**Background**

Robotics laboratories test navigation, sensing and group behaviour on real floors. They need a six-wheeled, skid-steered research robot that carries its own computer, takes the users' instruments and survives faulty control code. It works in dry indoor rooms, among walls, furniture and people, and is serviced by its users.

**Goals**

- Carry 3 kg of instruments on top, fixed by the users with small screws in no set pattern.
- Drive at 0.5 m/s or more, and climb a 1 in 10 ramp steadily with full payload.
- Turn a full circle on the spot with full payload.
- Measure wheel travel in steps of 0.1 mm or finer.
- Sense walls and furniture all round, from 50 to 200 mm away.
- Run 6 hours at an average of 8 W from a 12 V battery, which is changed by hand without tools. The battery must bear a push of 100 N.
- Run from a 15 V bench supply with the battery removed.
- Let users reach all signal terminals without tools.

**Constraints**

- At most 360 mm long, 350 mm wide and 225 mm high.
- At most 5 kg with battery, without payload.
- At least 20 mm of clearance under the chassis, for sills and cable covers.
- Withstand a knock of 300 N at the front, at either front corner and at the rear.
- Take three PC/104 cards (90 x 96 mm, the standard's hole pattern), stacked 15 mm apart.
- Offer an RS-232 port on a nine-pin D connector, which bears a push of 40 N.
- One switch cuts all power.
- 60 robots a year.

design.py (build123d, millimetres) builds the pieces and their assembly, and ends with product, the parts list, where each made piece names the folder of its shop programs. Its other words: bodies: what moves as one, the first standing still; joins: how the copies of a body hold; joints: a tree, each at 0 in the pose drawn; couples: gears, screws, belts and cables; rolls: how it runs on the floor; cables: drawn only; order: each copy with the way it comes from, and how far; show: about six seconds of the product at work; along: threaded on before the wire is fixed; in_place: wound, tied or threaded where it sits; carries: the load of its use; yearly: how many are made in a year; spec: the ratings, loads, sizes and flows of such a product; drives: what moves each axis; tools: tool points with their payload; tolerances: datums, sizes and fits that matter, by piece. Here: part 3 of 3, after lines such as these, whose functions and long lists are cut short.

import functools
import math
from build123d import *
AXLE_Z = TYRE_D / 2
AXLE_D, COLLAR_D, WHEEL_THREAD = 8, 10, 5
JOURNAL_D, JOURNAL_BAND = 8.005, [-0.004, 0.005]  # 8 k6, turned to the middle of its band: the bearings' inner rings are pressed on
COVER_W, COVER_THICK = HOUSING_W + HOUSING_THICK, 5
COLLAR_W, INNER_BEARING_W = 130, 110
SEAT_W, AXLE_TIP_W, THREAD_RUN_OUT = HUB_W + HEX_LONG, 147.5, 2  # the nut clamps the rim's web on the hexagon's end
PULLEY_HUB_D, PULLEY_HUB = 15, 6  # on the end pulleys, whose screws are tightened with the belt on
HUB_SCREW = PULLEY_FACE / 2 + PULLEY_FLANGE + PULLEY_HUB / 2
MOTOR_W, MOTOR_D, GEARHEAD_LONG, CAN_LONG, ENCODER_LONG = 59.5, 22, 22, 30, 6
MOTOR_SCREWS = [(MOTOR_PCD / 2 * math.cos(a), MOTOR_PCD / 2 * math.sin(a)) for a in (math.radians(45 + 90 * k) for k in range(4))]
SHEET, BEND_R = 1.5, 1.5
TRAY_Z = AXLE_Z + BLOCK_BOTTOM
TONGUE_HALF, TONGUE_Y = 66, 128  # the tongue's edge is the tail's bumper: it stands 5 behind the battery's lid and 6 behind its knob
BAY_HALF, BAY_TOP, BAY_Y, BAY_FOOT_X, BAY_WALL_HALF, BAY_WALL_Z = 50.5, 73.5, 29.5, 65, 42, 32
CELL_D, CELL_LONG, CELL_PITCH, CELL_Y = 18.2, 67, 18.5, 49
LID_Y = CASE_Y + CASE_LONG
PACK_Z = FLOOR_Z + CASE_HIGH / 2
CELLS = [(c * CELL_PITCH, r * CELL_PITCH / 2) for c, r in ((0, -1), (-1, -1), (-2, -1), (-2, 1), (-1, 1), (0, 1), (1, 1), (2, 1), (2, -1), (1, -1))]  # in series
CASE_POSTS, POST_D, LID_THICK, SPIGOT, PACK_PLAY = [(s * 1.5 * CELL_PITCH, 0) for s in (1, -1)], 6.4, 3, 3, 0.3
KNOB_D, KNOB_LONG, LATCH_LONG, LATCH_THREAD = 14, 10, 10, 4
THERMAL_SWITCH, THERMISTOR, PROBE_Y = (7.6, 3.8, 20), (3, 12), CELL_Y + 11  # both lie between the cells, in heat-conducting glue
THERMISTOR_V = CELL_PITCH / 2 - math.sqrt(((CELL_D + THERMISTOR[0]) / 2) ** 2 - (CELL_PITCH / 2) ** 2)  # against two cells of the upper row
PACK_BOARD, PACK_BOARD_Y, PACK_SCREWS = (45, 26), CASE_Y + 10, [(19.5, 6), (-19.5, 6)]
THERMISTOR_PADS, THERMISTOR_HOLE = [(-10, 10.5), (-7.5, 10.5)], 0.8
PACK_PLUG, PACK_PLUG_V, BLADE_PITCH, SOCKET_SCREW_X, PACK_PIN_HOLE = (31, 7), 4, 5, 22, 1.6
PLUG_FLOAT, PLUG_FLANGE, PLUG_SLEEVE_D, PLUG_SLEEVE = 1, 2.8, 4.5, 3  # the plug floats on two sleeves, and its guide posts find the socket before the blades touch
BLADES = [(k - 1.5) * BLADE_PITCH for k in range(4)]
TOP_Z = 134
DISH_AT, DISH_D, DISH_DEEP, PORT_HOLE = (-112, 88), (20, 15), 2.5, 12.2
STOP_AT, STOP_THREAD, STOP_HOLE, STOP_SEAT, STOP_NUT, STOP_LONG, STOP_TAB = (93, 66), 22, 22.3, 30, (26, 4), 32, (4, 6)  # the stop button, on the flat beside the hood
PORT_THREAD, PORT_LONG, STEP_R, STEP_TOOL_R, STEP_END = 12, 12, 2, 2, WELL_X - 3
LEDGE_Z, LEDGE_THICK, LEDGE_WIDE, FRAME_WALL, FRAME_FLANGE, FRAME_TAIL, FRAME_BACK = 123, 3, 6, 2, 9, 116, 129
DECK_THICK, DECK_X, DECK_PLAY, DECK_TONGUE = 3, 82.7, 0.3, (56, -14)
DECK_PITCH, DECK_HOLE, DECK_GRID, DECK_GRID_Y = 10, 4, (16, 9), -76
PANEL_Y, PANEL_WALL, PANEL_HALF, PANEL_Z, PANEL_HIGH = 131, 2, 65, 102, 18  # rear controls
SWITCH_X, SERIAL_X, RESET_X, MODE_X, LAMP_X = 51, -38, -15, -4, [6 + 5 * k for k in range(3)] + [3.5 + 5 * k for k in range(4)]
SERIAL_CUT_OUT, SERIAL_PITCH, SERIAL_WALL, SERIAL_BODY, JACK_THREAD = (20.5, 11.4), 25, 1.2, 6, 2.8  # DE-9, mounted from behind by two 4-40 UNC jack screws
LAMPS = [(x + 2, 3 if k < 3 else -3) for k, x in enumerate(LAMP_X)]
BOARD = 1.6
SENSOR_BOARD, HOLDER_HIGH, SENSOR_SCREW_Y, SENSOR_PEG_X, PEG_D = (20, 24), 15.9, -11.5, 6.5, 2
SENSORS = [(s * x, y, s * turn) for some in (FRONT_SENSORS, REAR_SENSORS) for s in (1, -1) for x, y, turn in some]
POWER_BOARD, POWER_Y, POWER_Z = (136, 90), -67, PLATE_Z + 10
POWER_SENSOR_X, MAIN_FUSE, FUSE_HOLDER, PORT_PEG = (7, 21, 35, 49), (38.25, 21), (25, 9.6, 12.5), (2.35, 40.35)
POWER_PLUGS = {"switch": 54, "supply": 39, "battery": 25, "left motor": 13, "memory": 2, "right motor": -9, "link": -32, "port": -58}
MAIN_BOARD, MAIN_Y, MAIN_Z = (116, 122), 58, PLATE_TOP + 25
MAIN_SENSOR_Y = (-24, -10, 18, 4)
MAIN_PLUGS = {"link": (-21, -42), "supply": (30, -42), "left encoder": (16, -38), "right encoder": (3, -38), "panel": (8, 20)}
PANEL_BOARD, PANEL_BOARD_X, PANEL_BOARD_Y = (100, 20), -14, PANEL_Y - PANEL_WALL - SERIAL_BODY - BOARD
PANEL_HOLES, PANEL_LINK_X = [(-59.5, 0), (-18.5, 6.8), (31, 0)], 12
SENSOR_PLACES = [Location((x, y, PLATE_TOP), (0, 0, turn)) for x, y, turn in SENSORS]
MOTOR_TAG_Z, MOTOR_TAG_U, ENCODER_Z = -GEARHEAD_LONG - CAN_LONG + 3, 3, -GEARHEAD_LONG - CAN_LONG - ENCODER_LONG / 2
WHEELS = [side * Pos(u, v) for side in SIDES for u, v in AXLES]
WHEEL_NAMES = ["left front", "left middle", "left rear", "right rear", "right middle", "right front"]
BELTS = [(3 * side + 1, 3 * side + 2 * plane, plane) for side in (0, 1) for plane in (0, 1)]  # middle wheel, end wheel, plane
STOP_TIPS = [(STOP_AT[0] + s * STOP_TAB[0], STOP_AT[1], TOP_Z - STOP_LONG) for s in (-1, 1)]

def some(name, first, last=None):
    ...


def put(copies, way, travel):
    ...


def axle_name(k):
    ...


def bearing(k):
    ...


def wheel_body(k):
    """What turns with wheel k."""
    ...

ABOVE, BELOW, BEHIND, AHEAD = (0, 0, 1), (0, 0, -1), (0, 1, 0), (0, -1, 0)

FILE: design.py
PLUGGED = 5  # how far a lead reaches into its socket


def axle_steps(k, inward):
    """Both bearings are pressed on by their inner rings while the axle stands on its hexagon; their outer rings slide in the carrier."""
    return {"group": f"axle {k + 1}", "steps": [
        {"put": [axle_name(k)]}, put(bearing(2 * k + 2), inward, 55), put([f"Bearing sleeve-{k + 1}"], inward, 50), put([f"Bearing carrier-{k + 1}"], inward, 55),
        put(bearing(2 * k + 1), inward, 40), put([f"Spacer ring-{k + 1}"], inward, 35), put([f"Circlip-{k + 1}"], inward, 35)]}


def carrier_screws(k):
    return some("Carrier screw", 4 * k + 1, 4 * k + 4)


def belt_steps(m, out, inward):
    """The slack belt is hooked over its middle pulley, and the end pulley is laid in the loop. Only then does the end axle come through the cover into that pulley,
    so that the belt stays in its plane. Its carrier is pulled outward with 50 N while the four screws are tightened."""
    middle, end, _ = BELTS[m - 1]
    slack = (WHEELS[middle].position - WHEELS[end].position).normalized()
    return [{"put": [f"Belt-{m}"], "path": [list(slack * 5), list(slack * 5 + Vector(inward) * 30)]},
            {"put": [f"End pulley-{m}"], "path": [list(slack * 30), list(slack * 30 + Vector(inward) * 30)]},
            put([f"@axle {end + 1}"], out, 40), put(carrier_screws(end), out, 40), put([f"Set screw-{m + 4}"], ABOVE, 15)]


def block_steps(side):
    """Builds one drive block aside, and bolts it to the tray. For a belt change the cover comes off with its axles, and the coupling parts at its disc."""
    n, out, inward, wheels = side + 1, (1 - 2 * side, 0, 0), (2 * side - 1, 0, 0), range(3 * side, 3 * side + 3)
    p, middle = 4 * side, 3 * side + 1
    return [
        *[axle_steps(k, inward) for k in wheels],
        {"group": f"cover {n}", "steps": [
            {"put": [f"Drive cover-{n}"]},
            put([f"@axle {middle + 1}"], out, 40), put(carrier_screws(middle), out, 40),
            *[step for m in (2 * n, 2 * n - 1) for step in (put([f"Middle pulley-{m}"], inward, 35), put([f"Set screw-{m}"], ABOVE, 15))],
            *[step for m in (2 * n, 2 * n - 1) for step in belt_steps(m, out, inward)],
            put([f"Axle coupling hub-{n}"], inward, 15)]},
        {"group": f"motor {n}", "steps": [
            {"put": [f"Motor mount-{n}"]}, put([f"Gear motor-{n}", f"Motor shaft-{n}"], inward, 20), put(some("Motor screw", p + 1, p + 4), out, 30),
            put([f"Motor coupling hub-{n}"], out, 25), put([f"Coupling disc-{n}"], out, 20)]},
        {"group": f"block {n}", "steps": [
            {"put": [f"Drive housing-{n}"]}, put(some("Dowel", 2 * n - 1, 2 * n), out, 15), put(some("Dowel", 2 * n + 3, 2 * n + 4), inward, 15),
            put([f"@motor {n}"], inward, 30), put(some("Mount screw", 2 * n - 1, 2 * n), inward, 70),
            put([f"@cover {n}"], out, 40), put(some("Cover screw", 2 * n - 1, 2 * n), out, 15)]},
        put([f"@block {n}"], out, 100), put(some("Block bolt", p + 1, p + 4), out, 40)]


def wheel_steps(k):
    n, out, inward = k + 1, (1 - 2 * (k // 3), 0, 0), (2 * (k // 3) - 1, 0, 0)
    return [{"group": f"tyre {n}", "steps": [{"put": [f"Tyre-{n}"]}, put([f"Tyre insert-{n}"], out, 45)]},
            {"group": f"wheel {n}", "steps": [{"put": [f"Rim-{n}"]}, put([f"@tyre {n}"], inward, 50)]},
            put([f"@wheel {n}"], out, 45), put([f"Wheel washer-{n}"], out, 25), put([f"Wheel nut-{n}"], out, 25)]


def sensor_steps(n):
    return [{"group": f"sensor {n}", "steps": [{"put": [f"Sensor board-{n}"]}, put([f"Infrared sensor-{n}"], BELOW, 10)]}, put([f"@sensor {n}"], ABOVE, 25)]


def cable(d, colour, *points):
    """A cable on the chassis through (place, heading) pairs."""
    return {"d": d, "finish": f"{colour} plastic", "through": [["chassis", [round(c, 2) for c in at], [round(c, 3) for c in way]] for at, way in points]}


def sensor_cable(k):
    place, s = SENSOR_PLACES[k], 1 if SENSORS[k][0] > 0 else -1
    start = (place * Pos(0, -SENSOR_BOARD[1], HOLDER_HIGH + BOARD + 2.4)).position
    way = (place * Pos(0, -1)).position - place.position
    if k < 8:
        end = ((s * POWER_SENSOR_X[k % 4], POWER_Y - POWER_BOARD[1] / 2, POWER_Z + BOARD + 2.4), BEHIND)
        between = [((s * 84, -114, 110), (-s, 0, -0.1)), ((s * 60, -121, 104), (-s, 0, -0.1))] if k % 4 == 3 else []
        return cable(1.6, "grey", (start, way), *between, end)
    end = ((s * MAIN_BOARD[0] / 2, MAIN_Y + MAIN_SENSOR_Y[k % 4], MAIN_Z + BOARD + 2.4), (-s, 0, 0))
    between = [[((s * 88, -22, 111), BEHIND), ((s * 84, 18, 113), BEHIND)], [], [((s * 88, 88, 112), AHEAD)], [((s * 80, 80, 109), AHEAD)]][k % 4]
    return cable(1.6, "grey", (start, way), *between, end)


def power_plug(name, dx=0, high=3):
    return (POWER_PLUGS[name] + dx, POWER_Y + POWER_BOARD[1] / 2 - PLUGGED, POWER_Z + BOARD + high)


def main_plug(name, low, inward=0):
    x, y = MAIN_PLUGS[name]
    return (x, MAIN_Y + y + inward * PLUGGED, MAIN_Z - low)


def drive_cables(s, name):
    x = s * (MOTOR_W + ENCODER_Z)
    tags = [((s * (MOTOR_W + MOTOR_TAG_Z), u, AXLE_Z + MOTOR_D / 2 + 3), ABOVE) for u in (-MOTOR_TAG_U, MOTOR_TAG_U)]
    return [*[cable(1.4, colour, tag, ((POWER_PLUGS[f"{name} motor"] + dx, tag[0][1] - 3, 88), ABOVE), (power_plug(f"{name} motor", dx), AHEAD)) for tag, dx, colour in zip(tags, (-1.25, 1.25), ("red", "black"))],
            cable(2.5, "grey", ((x, 0, AXLE_Z + MOTOR_D / 2 + 3), ABOVE), ((x, -12, 65), AHEAD), ((x, -38, 64), AHEAD), ((x, -47, 72.5), ABOVE), ((x, -38, 81), BEHIND), ((x, 0, 80), BEHIND),
                  ((x, 14, 92), (0, 0.3, 1)), (main_plug(f"{name} encoder", 6), ABOVE))]  # with a loop of slack in the tray


def in_pack(d, colour, *points):
    """A lead of the pack through (x, y, height above its middle, heading)."""
    return cable(d, colour, *[((x, y, PACK_Z + v), Vector(way).normalized()) for x, y, v, way in points])


def pack_cables():
    """Short leads, each through the cell frame's plate: minus to the board, plus to the thermal switch, that to the board, and the thermistor's pair."""
    (minus_x, minus_v), (plus_x, plus_v), x = CELLS[0], CELLS[-1], CELL_PITCH / 2
    return [in_pack(1.6, "black", (minus_x, CELL_Y, minus_v, AHEAD), (minus_x, PACK_BOARD_Y, minus_v, AHEAD)),
            in_pack(1.6, "red", (plus_x, CELL_Y, plus_v, (-1, -1.3, 1)), (x + 1, CELL_Y + 2, 1, (-0.2, 1, 0.2)), (x + 0.7, PROBE_Y, 0.7, BEHIND)),
            in_pack(1.6, "red", (x - 1, PROBE_Y, -1, AHEAD), (x - 1, CELL_Y + 1, -1, AHEAD), (plus_x, PACK_BOARD_Y, plus_v, (1, -1.3, -0.8))),
            *[in_pack(0.6, "white", (dx - x, PROBE_Y, THERMISTOR_V - 0.5, AHEAD), (dx - x, CELL_Y - 1, THERMISTOR_V - 0.5, AHEAD), (u, PACK_BOARD_Y, v, (0, -1, 0.5)))
              for dx, (u, v) in zip((-0.5, 0.5), THERMISTOR_PADS)]]


def battery_cable(blade, d, colour, name, dx):
    x = POWER_PLUGS[name] + dx
    return cable(d, colour, ((BLADES[blade], BAY_Y - PLUG_FLANGE - 4, PACK_Z + PACK_PLUG_V), AHEAD), ((BLADES[blade], 12, 64), (0, -0.1, 1)), ((x, 6, 90), (0, -0.5, 1)), (power_plug(name, dx), AHEAD))


def made(folder, material, finish, **more):
    return {"folder": folder, "material": material, "finish": finish, **more}


def bought(name, material, finish, grams, **more):
    return {"bought": name, "material": material, "finish": finish, "grams": grams, **more}


def thread(male, d, pitch, start, end):
    return {"male": male, "d": d, "pitch": pitch, "from": list(start), "to": list(end)}


def standoff(long, grams):
    return bought(f"hexagon standoff M3 x {long}, female-female, 5.5 across flats, brass", "brass", "black nickel", grams,
                  threads=[thread(False, 3, 0.5, (0, 0, 0), (0, 0, 8)), thread(False, 3, 0.5, (0, 0, long), (0, 0, long - 8))])


SILVER, BLACK = "silver paint", "#1c1d20 anodised aluminium"
MOTOR = "planetary gear motor 22 mm, brushed, 12 V 6 W, 58.5:1, 139 rpm, 0.3 N m, with encoder of 100 pulses"
PULLEY = "timing pulley HTD 3M, 20 teeth, 6 mm belt, bore 8"
BEARING = "flanged ball bearing F688-2Z C3, 8 x 16 x 5, flange 18 x 1.1"
COUPLING = "Oldham coupling 19 x 22, 1.7 N m"
TERMINAL = "spring terminal strip, 12 ways, 3.5 mm pitch, 2 A"
AXLE_THREAD = [thread(True, WHEEL_THREAD, 0.8, (0, 0, AXLE_TIP_W - COLLAR_W), (0, 0, SEAT_W + THREAD_RUN_OUT - COLLAR_W))]
ON_WHEEL_SEAT, ON_JOURNAL = [AXLE_D / 2, 0, SEAT_W - COLLAR_W], [JOURNAL_D / 2, 0, (INNER_BEARING_W - COLLAR_W) / 2]

product = {
    "name": "Koala six-wheeled research robot",
    "yearly": 60,
    "pieces": {
        "Hood": made("hood", "ABS", SILVER, inside="black plastic"),
        "Upper body": made("upper_body", "ABS", SILVER),
        "Body frame": made("body_frame", "PA12", "black plastic"),
        "Left strip": made("left_strip", "PA12", SILVER),
        "Right strip": made("right_strip", "PA12", SILVER),
        "Front bumper": made("front_bumper", "PA12", SILVER),
        "Rear panel": made("rear_panel", "PA12", SILVER),
        "Deck": made("deck", "aluminium 5052-H32", "#2b2c31 anodised aluminium"),
        "Protection plate": made("protection_plate", "PC", "#17181b plastic"),  # smoked sheet
        "Power guard": made("power_guard", "PC", "#17181b plastic"),
        "Tray": made("tray", "aluminium 5052-H32", BLACK),
        "Battery bay": made("battery_bay", "aluminium 5052-H32", BLACK),
        "Carrier plate": made("carrier_plate", "aluminium 5052-H32", BLACK),
        "Drive housing": made("drive_housing", "aluminium 6061-T6", BLACK),
        "Drive cover": made("drive_cover", "aluminium 6061-T6", BLACK),
        "Motor mount": made("motor_mount", "aluminium 6061-T6", "aluminium"),
        "Bearing carrier": made("bearing_carrier", "aluminium 6061-T6", BLACK),
        "Middle axle": made("middle_axle", "stainless steel 303", "stainless steel", threads=AXLE_THREAD),
        "End axle": made("end_axle", "stainless steel 303", "stainless steel", threads=AXLE_THREAD),
        "Spacer ring": made("spacer_ring", "stainless steel 303", "stainless steel"),
        "Bearing sleeve": made("bearing_sleeve", "stainless steel 303", "stainless steel"),
        "Rim": made("rim", "PA12", "#dcdcd6 plastic"),
        "Battery case": made("battery_case", "PA12", "black plastic"),
        "Battery lid": made("battery_lid", "PA12", "black plastic"),
        "Cell frame": made("cell_frame", "PA12", "black plastic"),
        "Cell pad": made("cell_pad", "foam", "grey foam"),
        "Sensor holder": made("sensor_holder", "PA12", "black plastic"),
        "Sensor board": made("sensor_board", "FR4", "#1f5c3d plastic"),
        "Power board": made("power_board", "FR4", "#16181a plastic"),
        "Main board": made("main_board", "FR4", "#16181a plastic"),
        "Panel board": made("panel_board", "FR4", "#1f5c3d plastic"),
        "Pack board": made("pack_board", "FR4", "#1f5c3d plastic"),
        "Gear motor": bought(MOTOR, "steel", "steel", 105, threads=[thread(False, 2.5, 0.45, (u, v, 0), (u, v, -4)) for u, v in MOTOR_SCREWS]),
        "Motor shaft": bought(MOTOR, "steel C45", "steel", 2),
        "Motor coupling hub": bought(f"clamp hub, bore 4, of an {COUPLING}", "aluminium 6061", "aluminium", 5.5),
        "Axle coupling hub": bought(f"clamp hub, bore 8, of an {COUPLING}", "aluminium 6061", "aluminium", 5),
        "Coupling disc": bought(f"disc of an {COUPLING}", "acetal (POM)", "black plastic", 2.6),
        "Bearing outer ring": bought(BEARING, "bearing steel 100Cr6", "steel", 3.2),
        "Bearing inner ring": bought(BEARING, "bearing steel 100Cr6", "steel", 1.4),
        "Tyre": bought("model truck tyre 82.5 x 40, ribbed, for a 44 mm rim", "rubber NR", "black rubber", 41),
        "Tyre insert": bought("foam insert 78 x 25 for a model tyre on a 44 mm rim", "foam", "grey foam", 5),
        "Circlip": bought("shaft circlip DIN 471 8 x 0.8, groove 7.6 x 0.9", "spring steel", "blackened spring steel", 0.24, flexible=True),

        "Middle pulley": bought(f"{PULLEY}, without hub", "aluminium 6061", "aluminium", 5.5, threads=[thread(False, 3, 0.5, (0, AXLE_D / 2, 0), (0, 8, 0))]),
        "End pulley": bought(f"{PULLEY}, hub 15 x 6", "aluminium 6061", "aluminium", 7.5, threads=[thread(False, 3, 0.5, (0, AXLE_D / 2, HUB_SCREW), (0, PULLEY_HUB_D / 2, HUB_SCREW))]),
        "Belt": bought("timing belt round-tooth 3 mm, 6 wide, endless, 240 long, 80 teeth", "rubber", "black rubber", 3.1, flexible=True),
        "Edge strip": bought("edge grommet strip, U section for 2.5 mm sheet, 215 long", "rubber EPDM", "black rubber", 2.5),
        "Cell": bought("NiMH cell 4/3 FA, 18.2 x 67, 1.2 V, 4.5 Ah, flat top", "steel", "green plastic", 62),
        "Cell tab": bought("nickel cell tab 5 x 0.2", "nickel", "nickel", 0.2),
        "Thermal switch": bought("bimetal thermal switch for battery packs, opens at 70 C, 10 A, insulated, with leads", "PBT-GF30", "white plastic", 2),
        "Thermistor": bought("NTC thermistor 10k, epoxy probe 3 x 12, with leads", "epoxy", "black plastic", 0.2),
        "Pack socket": bought("battery blade socket, 4 ways, 5 mm pitch, 10 A, with guide funnels, for boards", "PA6-GF30", "black plastic", 3),
        "Bay plug": bought("battery blade plug, 4 ways, 5 mm pitch, 10 A, with guide posts, floating panel mount", "PA6-GF30", "black plastic", 4),
        "Plug sleeve": bought("round spacer M3 x 3, bore 3.2, outside 4.5, brass", "brass", "nickel", 0.2),
        "Plug washer": bought("large washer ISO7093 M3, 9 x 0.8", "steel", "zinc steel", 0.35),
        "Infrared sensor": bought("reflective infrared sensor, emitter and phototransistor, 940 nm, 100 mA pulsed", "PC", "black plastic", 0.7),
        "Terminal strip": bought(TERMINAL, "PA6", "#cf3a24 plastic", 7),
        "Terminal levers": bought(TERMINAL, "PA6", "#b9b2a6 plastic", 1),
        "Serial selector": bought("DIP switch, 2 ways, 24 V 25 mA", "PBT-GF30", "#c0281e plastic", 0.5),
        "Serial port": bought("D-sub socket DE-9, upright, with board locks and 4-40 UNC inserts", "steel", "nickel", 7,
                              threads=[thread(False, JACK_THREAD, 0.635, (s * SERIAL_PITCH / 2, 0, SERIAL_BODY), (s * SERIAL_PITCH / 2, 0, 0)) for s in (1, -1)]),
        "Jack screw": bought("D-sub jack screw 4-40 UNC x 6, hexagon 4.8 x 4.8", "brass, nickel plated", "nickel", 0.9, threads=[thread(True, JACK_THREAD, 0.635, (0, 0, 0), (0, 0, -6))]),
        "Light pipe": bought("panel light pipe 3 x 6.4, with a frosted dome of 4", "PC", "clear", 0.06),
        "Fuse holder": bought("holder for a 5 x 20 fuse, for boards, 16 A, with clip-on insulating cover", "PA6-GF30 V0", "black plastic", 3.5),
        "Power switch": bought("rectangular rocker switch 21 x 15, cut-out 19.2 x 13, 1-pole, 10 A", "pa66", "black plastic", 4),
        "Interface connector": bought("push-pull panel socket, 7 pins, 7 A, thread M12 x 1", "brass, nickel plated", "nickel", 10, threads=[thread(True, PORT_THREAD, 1, (0, 0, -PORT_LONG), (0, 0, 0))]),
        "Interface nut": bought("thin nut M12 x 1 of the panel socket, 14 across flats", "brass, nickel plated", "nickel", 1.2, threads=[thread(False, PORT_THREAD, 1, (0, 0, 0), (0, 0, 2.5))]),
        "Stop button": bought("latching stop button, hole 22.3, red head 28, turn to release, 1-pole, normally closed, 10 A", "pa66", "red plastic", 28,
                              threads=[thread(True, STOP_THREAD, 1.5, (0, 0, STOP_TAB[1] - STOP_LONG), (0, 0, 0))]),
        "Stop nut": bought("nut M22 x 1.5 of the stop button, 26 across flats", "PA6-GF30", "black plastic", 1.1, threads=[thread(False, STOP_THREAD, 1.5, (0, 0, 0), (0, 0, STOP_NUT[1]))]),
        "Thumb screw": bought("captive knurled thumb screw M3 x 10, waisted, head 14 x 10", "stainless steel 303", "stainless steel", 11,
                              threads=[thread(True, 3, 0.5, (0, 0, LATCH_THREAD - LATCH_LONG), (0, 0, -LATCH_LONG))]),
        "Lid insert": {"bought": "INSERT M3x3"},
        "Body post": standoff(30, 5.9),
        "Main board post": standoff(25, 4.8),
        "Rack post": bought("male-female hexagon standoff M3 x 15 + 6, 5.5 across flats, brass", "brass", "black nickel", 3.2,
                            threads=[thread(True, 3, 0.5, (0, 0, 0), (0, 0, -6)), thread(False, 3, 0.5, (0, 0, 15), (0, 0, 7))]),
        "Power board post": {"bought": "STANDOFF M3x10"},
        "Clinch nut": {"bought": "CLINCH M3"},
        "Stud": {"bought": "STUD M3x8"},
        "Plug stud": {"bought": "STUD M3x10"},
        "Nut": {"bought": "ISO10511 M3"},
        "Dowel": {"bought": "ISO2338 3x10"},
        # Set screws, and all screws that go into metal, have a thread-locking patch.
        "Set screw": {"bought": "ISO4026 M3x4"},
        "Cover screw": {"bought": "ISO10642 M3x10"},
        "Block bolt": {"bought": "ISO10642 M3x35"},
        "Carrier screw": {"bought": "ISO7380 M3x8"},
        "Motor screw": {"bought": "ISO4762 M2.5x6"},
        "Mount screw": {"bought": "ISO4762 M3x30"},
        "Wheel washer": {"bought": "ISO7089 M5"},
        "Wheel nut": {"bought": "ISO7040 M5"},  # tightened to 0.8 N m over its running torque: 800 N, or 14 MPa on the rim's web
        "Short screw": {"bought": "ISO7380 M3x6"},
        "Long screw": {"bought": "ISO7380 M3x8", "finish": "blackened steel"},
        "Deck screw": {"bought": "ISO10642 M3x12", "finish": "blackened steel"},
        "Sensor screw": {"bought": "ISO7045 M2.5x20", "finish": "blackened steel"},
        "Shell screw": {"bought": "TAPPING 2.9x9.5", "finish": "blackened steel"},
        "Board screw": {"bought": "TAPPING 2.2x6.5"},
    },
    "tolerances": {name: {"datums": [ON_WHEEL_SEAT, ON_JOURNAL], "features": [{"at": ON_JOURNAL, "size": JOURNAL_BAND, "ra": 0.8}]} for name in ("Middle axle", "End axle")},
    "bodies": {"chassis": ["Tray-1"], **{f"{name} wheel": wheel_body(k) for k, name in enumerate(WHEEL_NAMES)}},
    "joins": [
        ["Body frame-1", "Upper body-1", "glue"], ["Hood-1", "Body frame-1", "snap"], ["Power switch-1", "Rear panel-1", "snap"],
        *[[copy, "Tray-1", "press"] for copy in some("Clinch nut", 1, 14) + some("Stud", 1, 4)],
        *[[copy, "Battery bay-1", "press"] for copy in some("Clinch nut", 15) + some("Plug stud", 1, 2)], ["Lid insert-1", "Battery lid-1", "press"],
        *[[copy, "Carrier plate-1", "press"] for copy in some("Power board post", 1, 4)],
        *[[copy, "Rear panel-1", "glue"] for copy in some("Light pipe", 1, len(LAMPS))],
        *[[f"Dowel-{k + 1}", f"Drive housing-{k % 4 // 2 + 1}", "press"] for k in range(8)],
        *[[f"Bearing inner ring-{k + 1}", axle_name(k // 2), "press"] for k in range(12)],
        *[[f"{hub} coupling hub-{n}", f"{shaft}-{n}", "clamp"] for hub, shaft in (("Motor", "Motor shaft"), ("Axle", "Middle axle")) for n in (1, 2)],
        *[[f"Circlip-{k + 1}", axle_name(k), "snap"] for k in range(6)],
        *[[f"Tyre-{k}", f"Rim-{k}", "glue"] for k in range(1, 7)],
        *[[f"Cell tab-{k}", f"Cell-{k + step}", "weld"] for k in range(1, len(CELLS)) for step in (0, 1)],
        ["Thermal switch-1", "Cell-1", "glue"], ["Thermistor-1", "Cell-5", "glue"],
        *[[f"Infrared sensor-{k}", f"Sensor board-{k}", "solder"] for k in range(1, 17)],
        *[[copy, "Main board-1", "solder"] for copy in some("Terminal strip", 1, 4) + ["Serial selector-1"]],
        ["Serial port-1", "Panel board-1", "solder"], ["Pack socket-1", "Pack board-1", "solder"], ["Fuse holder-1", "Power board-1", "solder"],
    ],
    "joints": [{"name": name, "type": "hinge", "on": "chassis", "moves": f"{name} wheel", "at": list((wheel * Pos(0, 0, COVER_W)).position), "axis": [1, 0, 0]} for name, wheel in zip(WHEEL_NAMES, WHEELS)],
    "couples": [{"follows": WHEEL_NAMES[end], "drive": WHEEL_NAMES[middle], "between": [f"End pulley-{n}", f"Middle pulley-{n}"], "belt": f"Belt-{n}"} for n, (middle, end, _) in enumerate(BELTS, 1)],
    # 6 W at 8,100 rpm, 58.5:1, 70% efficient; the bridges give the peak's 1.6 A for about 3 s
    "drives": [{"joint": f"{name} middle", "by": [f"Gear motor-{k + 1}", f"Motor shaft-{k + 1}"], "rated": 0.3, "peak": 0.7, "speed": 834, "brake": False} for k, name in enumerate(("left", "right"))],
    # It is drawn level on its lower middle wheels; in truth it leans 1.9 degrees onto the rear pair, or onto the front pair with a load on the deck
    "rolls": {"along": list(AHEAD), "wheels": [[name, f"Tyre-{k + 1}"] for k, name in enumerate(WHEEL_NAMES)]},
    "tools": [{"on": "Deck-1", "at": [0, DECK_GRID_Y, LEDGE_Z + DECK_THICK], "payload_kg": 3}],
    "carries": [{"on": ["Deck-1"], "newtons": 30}],
    # Rails
    #   12 V, 6 A, fused at 10 A: ten cells, thermal switch, pack board with its own fuse, blade plug, red and black leads, transistor Q1, main fuse F1, rear switch and stop button in series (three red leads), power board.
    #     Switch and stop button each cut both drives.
    #   Tether, 15 V, 5 A, fused at 6.3 A: a pin of the interface connector, through its own fuse and an ideal diode (0.1 W) to the main fuse. It turns Q1 off, so that it can't reach the cells.
    #     With the pack out, a suppressor diode across the switched rail takes the motors' braking energy, and holds the rail under 24 V.
    #   Charge, 2 A, fused at 3 A: another pin, straight to the pack, for a NiMH charger that reads the thermistor on a third pin and ends the charge on the fall of voltage or the rise of heat.
    #     Tether and charge have a return pin each; their lead has four cores of 0.75 mm2, and three thin ones for thermistor and serial line.
    #     The thermal switch between the cells opens at 70 C if it doesn't. The pack's gauge counts all charge in and out.
    #   5 V, 3 A: step-down converter on the power board. The supply lead takes it to the main board, with 12 V, 2 A for the user outputs, behind a resettable fuse.
    #   Outlets: three sockets on the power board, each with 12 V and 5 V behind 1 A fuses.
    # Loads and signals
    #   Each motor: a 3.7 A bridge on the power board, limited to 1.6 A, by a red and a black lead. When its mean current over 5 s passes the rated 0.68 A (after 3 s of stall, 4.6 s at 1.1 A),
    #     a comparator lowers the limit to 0.68 A, whatever the program does, until the mean has fallen to 0.3 A.
    #   Each encoder: 5 V and two channels to the main board's timer inputs, by a four-core lead.
    #   Eight front sensors: an A/D converter on the power board; eight side and rear sensors: one on the main board; a four-core lead each.
    #   User terminals: inputs and logic outputs behind series resistors, 5 V behind current-limiting switches, eight 250 mA outputs on low-side switches that shut off on a short or on heat;
    #     all outputs are off from reset until the program enables them.
    #   Pack gauge and thermistor: two thin leads. Bridges and A/D converters: the link ribbon. Rear controls and lamps: the panel ribbon.
    "cables": [
        *pack_cables(),
        battery_cable(3, 2, "red", "battery", 2), battery_cable(2, 2, "black", "battery", -2), battery_cable(1, 1, "yellow", "memory", 1), battery_cable(0, 1, "white", "memory", -1),
        cable(2, "red", (power_plug("switch", -2), BEHIND), ((POWER_PLUGS["switch"] - 2, 60, 96), BEHIND), ((SWITCH_X, PANEL_Y - 20, PANEL_Z), BEHIND)),
        cable(2, "red", (power_plug("switch", 2), BEHIND), ((POWER_PLUGS["switch"] + 2, 30, 96), BEHIND), ((74, 54, 95), (0.8, 0.6, 0)), (STOP_TIPS[0], ABOVE)),
        cable(2, "red", (STOP_TIPS[1], BELOW), ((82, 82, 96), (-0.8, 0.6, 0)), ((SWITCH_X + 7, 97, 99), BEHIND), ((SWITCH_X + 7, PANEL_Y - 20, PANEL_Z), BEHIND)),
        *drive_cables(1, "left"), *drive_cables(-1, "right"),
        cable(3, "black", (power_plug("supply"), BEHIND), (main_plug("supply", 3, 1), BEHIND)),
        cable(1, "grey", (power_plug("link", high=4.5), BEHIND), (main_plug("link", 4.5, 1), BEHIND)),
        cable(1, "grey", (main_plug("panel", 4.5, 1), AHEAD), ((PANEL_LINK_X, 45, 103), BELOW), ((PANEL_LINK_X, 70, 96), BEHIND), ((PANEL_LINK_X, PANEL_BOARD_Y - 9, PANEL_Z), BEHIND)),  # slack to lift the main board
        cable(6, "black", ((*DISH_AT, TOP_Z - DISH_DEEP - PORT_LONG - 3), BELOW), ((-109.5, 82.3, 102), (0.3, -0.65, -0.7)), ((-103, 68, 96), (0.45, -1, 0)), ((-84, 20, 97), (0.45, -1, 0)), ((-67, -6, 101), (0.6, -1, 0.15)), (power_plug("port", high=4), AHEAD)),
        *[sensor_cable(k) for k in range(16)],
    ],
    "order": [
        {"put": ["Tray-1"]},
        put(some("Clinch nut", 1, 4), (-1, 0, 0), 10), put(some("Clinch nut", 5, 8), (1, 0, 0), 10), put(some("Clinch nut", 9, 14), BELOW, 10), put(some("Stud", 1, 4), BELOW, 12),
        *block_steps(0), *block_steps(1),
        {"group": "bay", "steps": [{"put": ["Battery bay-1"]}, put(["Clinch nut-15"], AHEAD, 10), put(some("Plug stud", 1, 2), BEHIND, 12),
                                   put(some("Plug sleeve", 1, 2), AHEAD, 12), put(["Bay plug-1"], AHEAD, 15), put(some("Plug washer", 1, 2), AHEAD, 12), put(some("Nut", 5, 6), AHEAD, 12)]},
        put(["@bay"], ABOVE, 70), put(some("Nut", 1, 4), ABOVE, 15),
        {"group": "rear panel", "steps": [
            {"group": "panel board", "steps": [{"put": ["Panel board-1"]}, put(["Serial port-1"], BEHIND, 10)]},
            {"put": ["Rear panel-1"]}, put(some("Light pipe", 1, len(LAMPS)), BEHIND, 15), put(["@panel board"], AHEAD, 20), put(some("Jack screw", 1, 2), BEHIND, 15), put(some("Board screw", 3, 5), AHEAD, 12), put(["Power switch-1"], BEHIND, 30)]},
        {"group": "carrier", "steps": [
            {"put": ["Carrier plate-1"]}, put(some("Power board post", 1, 4), BELOW, 15), {"put": ["Edge strip-1"], "in_place": "threaded"},
            put(some("Body post", 1, 8) + some("Main board post", 1, 4), ABOVE, 10), put(some("Long screw", 1, 12), BELOW, 12),
            put(["Left strip-1"], (1, 0, 0), 50), put(["Right strip-1"], (-1, 0, 0), 50), put(["Front bumper-1"], AHEAD, 40), put(["@rear panel"], BEHIND, 40), put(some("Shell screw", 1, 10), BELOW, 45),
            put(some("Shell screw", 11, 17), ABOVE, 30)]},
        put(["@carrier"], ABOVE, 50), put(some("Short screw", 1, 6), ABOVE, 12),
        {"group": "power board", "steps": [{"put": ["Power board-1"]}, put(["Fuse holder-1"], ABOVE, 10)]},
        put(["@power board"], ABOVE, 35), put(some("Rack post", 5, 8), ABOVE, 25),
        {"group": "main board", "steps": [
            {"put": ["Main board-1"]}, *[put([f"Terminal strip-{k}", f"Terminal levers-{k}"], ABOVE, 10) for k in range(1, 5)], put(["Serial selector-1"], ABOVE, 20)]},
        put(["@main board"], ABOVE, 25), put(some("Rack post", 1, 4), ABOVE, 12),
        put(some("Sensor holder", 1, 16), ABOVE, 35), *[step for n in range(1, 17) for step in sensor_steps(n)], put(some("Sensor screw", 1, 16), ABOVE, 30),
        {"group": "upper body", "steps": [
            {"put": ["Upper body-1"]}, put(["Body frame-1"], BELOW, 25), put(["Interface connector-1"], ABOVE, 25), put(["Interface nut-1"], BELOW, 20),
            put(["Stop button-1"], ABOVE, 40), put(["Stop nut-1"], BELOW, 35)]},
        put(["@upper body"], ABOVE, 30), put(some("Long screw", 13, 16), ABOVE, 20),
        put(["Power guard-1"], ABOVE, 30), put(some("Short screw", 7, 10), ABOVE, 25), put(["Deck-1"], ABOVE, 20), put(some("Deck screw", 1, 4), ABOVE, 25),
        put(["Protection plate-1"], ABOVE, 15), put(some("Long screw", 17, 20), ABOVE, 12), put(["Hood-1"], ABOVE, 25),
        *[step for k in range(6) for step in wheel_steps(k)],
        {"group": "pack board", "steps": [{"put": ["Pack board-1"]}, put(["Pack socket-1"], AHEAD, 10)]},
        # The leads are soldered to the board last, in the open, and the pack is tried before it goes into its case.
        {"group": "cells", "steps": [{"put": ["Cell-1"]}, *[put([f"Cell-{k}"], BEHIND, 70) for k in range(2, 11)], put([f"Cell tab-{k}" for k in (1, 3, 5, 7, 9)], BEHIND, 5), put([f"Cell tab-{k}" for k in (2, 4, 6, 8)], AHEAD, 5),
                                     put(["Thermal switch-1", "Thermistor-1"], AHEAD, 35), put(["Cell frame-1"], AHEAD, 20), put(["@pack board"], AHEAD, 20), put(some("Board screw", 1, 2), AHEAD, 15)]},
        {"group": "lid", "steps": [{"put": ["Battery lid-1"]}, put(["Lid insert-1"], BEHIND, 15)]},
        {"group": "battery", "steps": [
            {"put": ["Battery case-1"]}, put(["@cells"], BEHIND, 95), put(["Cell pad-1"], BEHIND, 12), put(["@lid"], BEHIND, 20), put(some("Shell screw", 18, 19), BEHIND, 15)]},
        put(["@battery"], BEHIND, 110), put(["Thumb screw-1"], BEHIND, 25),
    ],
    "show": [
        {"move": {"roll": 450}, "seconds": 2},
        {"move": {"roll": -200}, "seconds": 2.7},
        {"move": {"roll": 0}, "seconds": 1.3},
    ],
    "spec": {"size": [313, 324, 202], "grams": 4200, "volts": 12, "watts": 8, "run_hours": 6,
             "loads": [{"on": "Front bumper-1", "newtons": 300, "way": list(BEHIND), "at": [0, -186, 82]},  # running into a wall
                       {"on": "Left strip-1", "newtons": 300, "way": list(BEHIND), "at": [102, -162, 82]},  # clipping a door frame; the right strip is its mirror image
                       {"on": "Rear panel-1", "newtons": 300, "way": list(AHEAD), "at": [0, 137, 90]},  # reversing into a wall
                       {"on": "Tray-1", "newtons": 300, "way": list(AHEAD), "at": [0, TONGUE_Y, TRAY_Z + SHEET / 2]},  # reversing into a step, once the tyres have given
                       {"on": "Battery lid-1", "newtons": 100, "way": list(AHEAD), "at": [0, LID_Y + LID_THICK, PACK_Z]},  # pushing the pack home
                       {"on": "Serial port-1", "newtons": 40, "way": list(AHEAD), "at": [SERIAL_X, PANEL_Y, PANEL_Z]},
                       *[{"joint": f"{name} middle", "newton_metres": 0.7} for name in ("left", "right")]]},
}
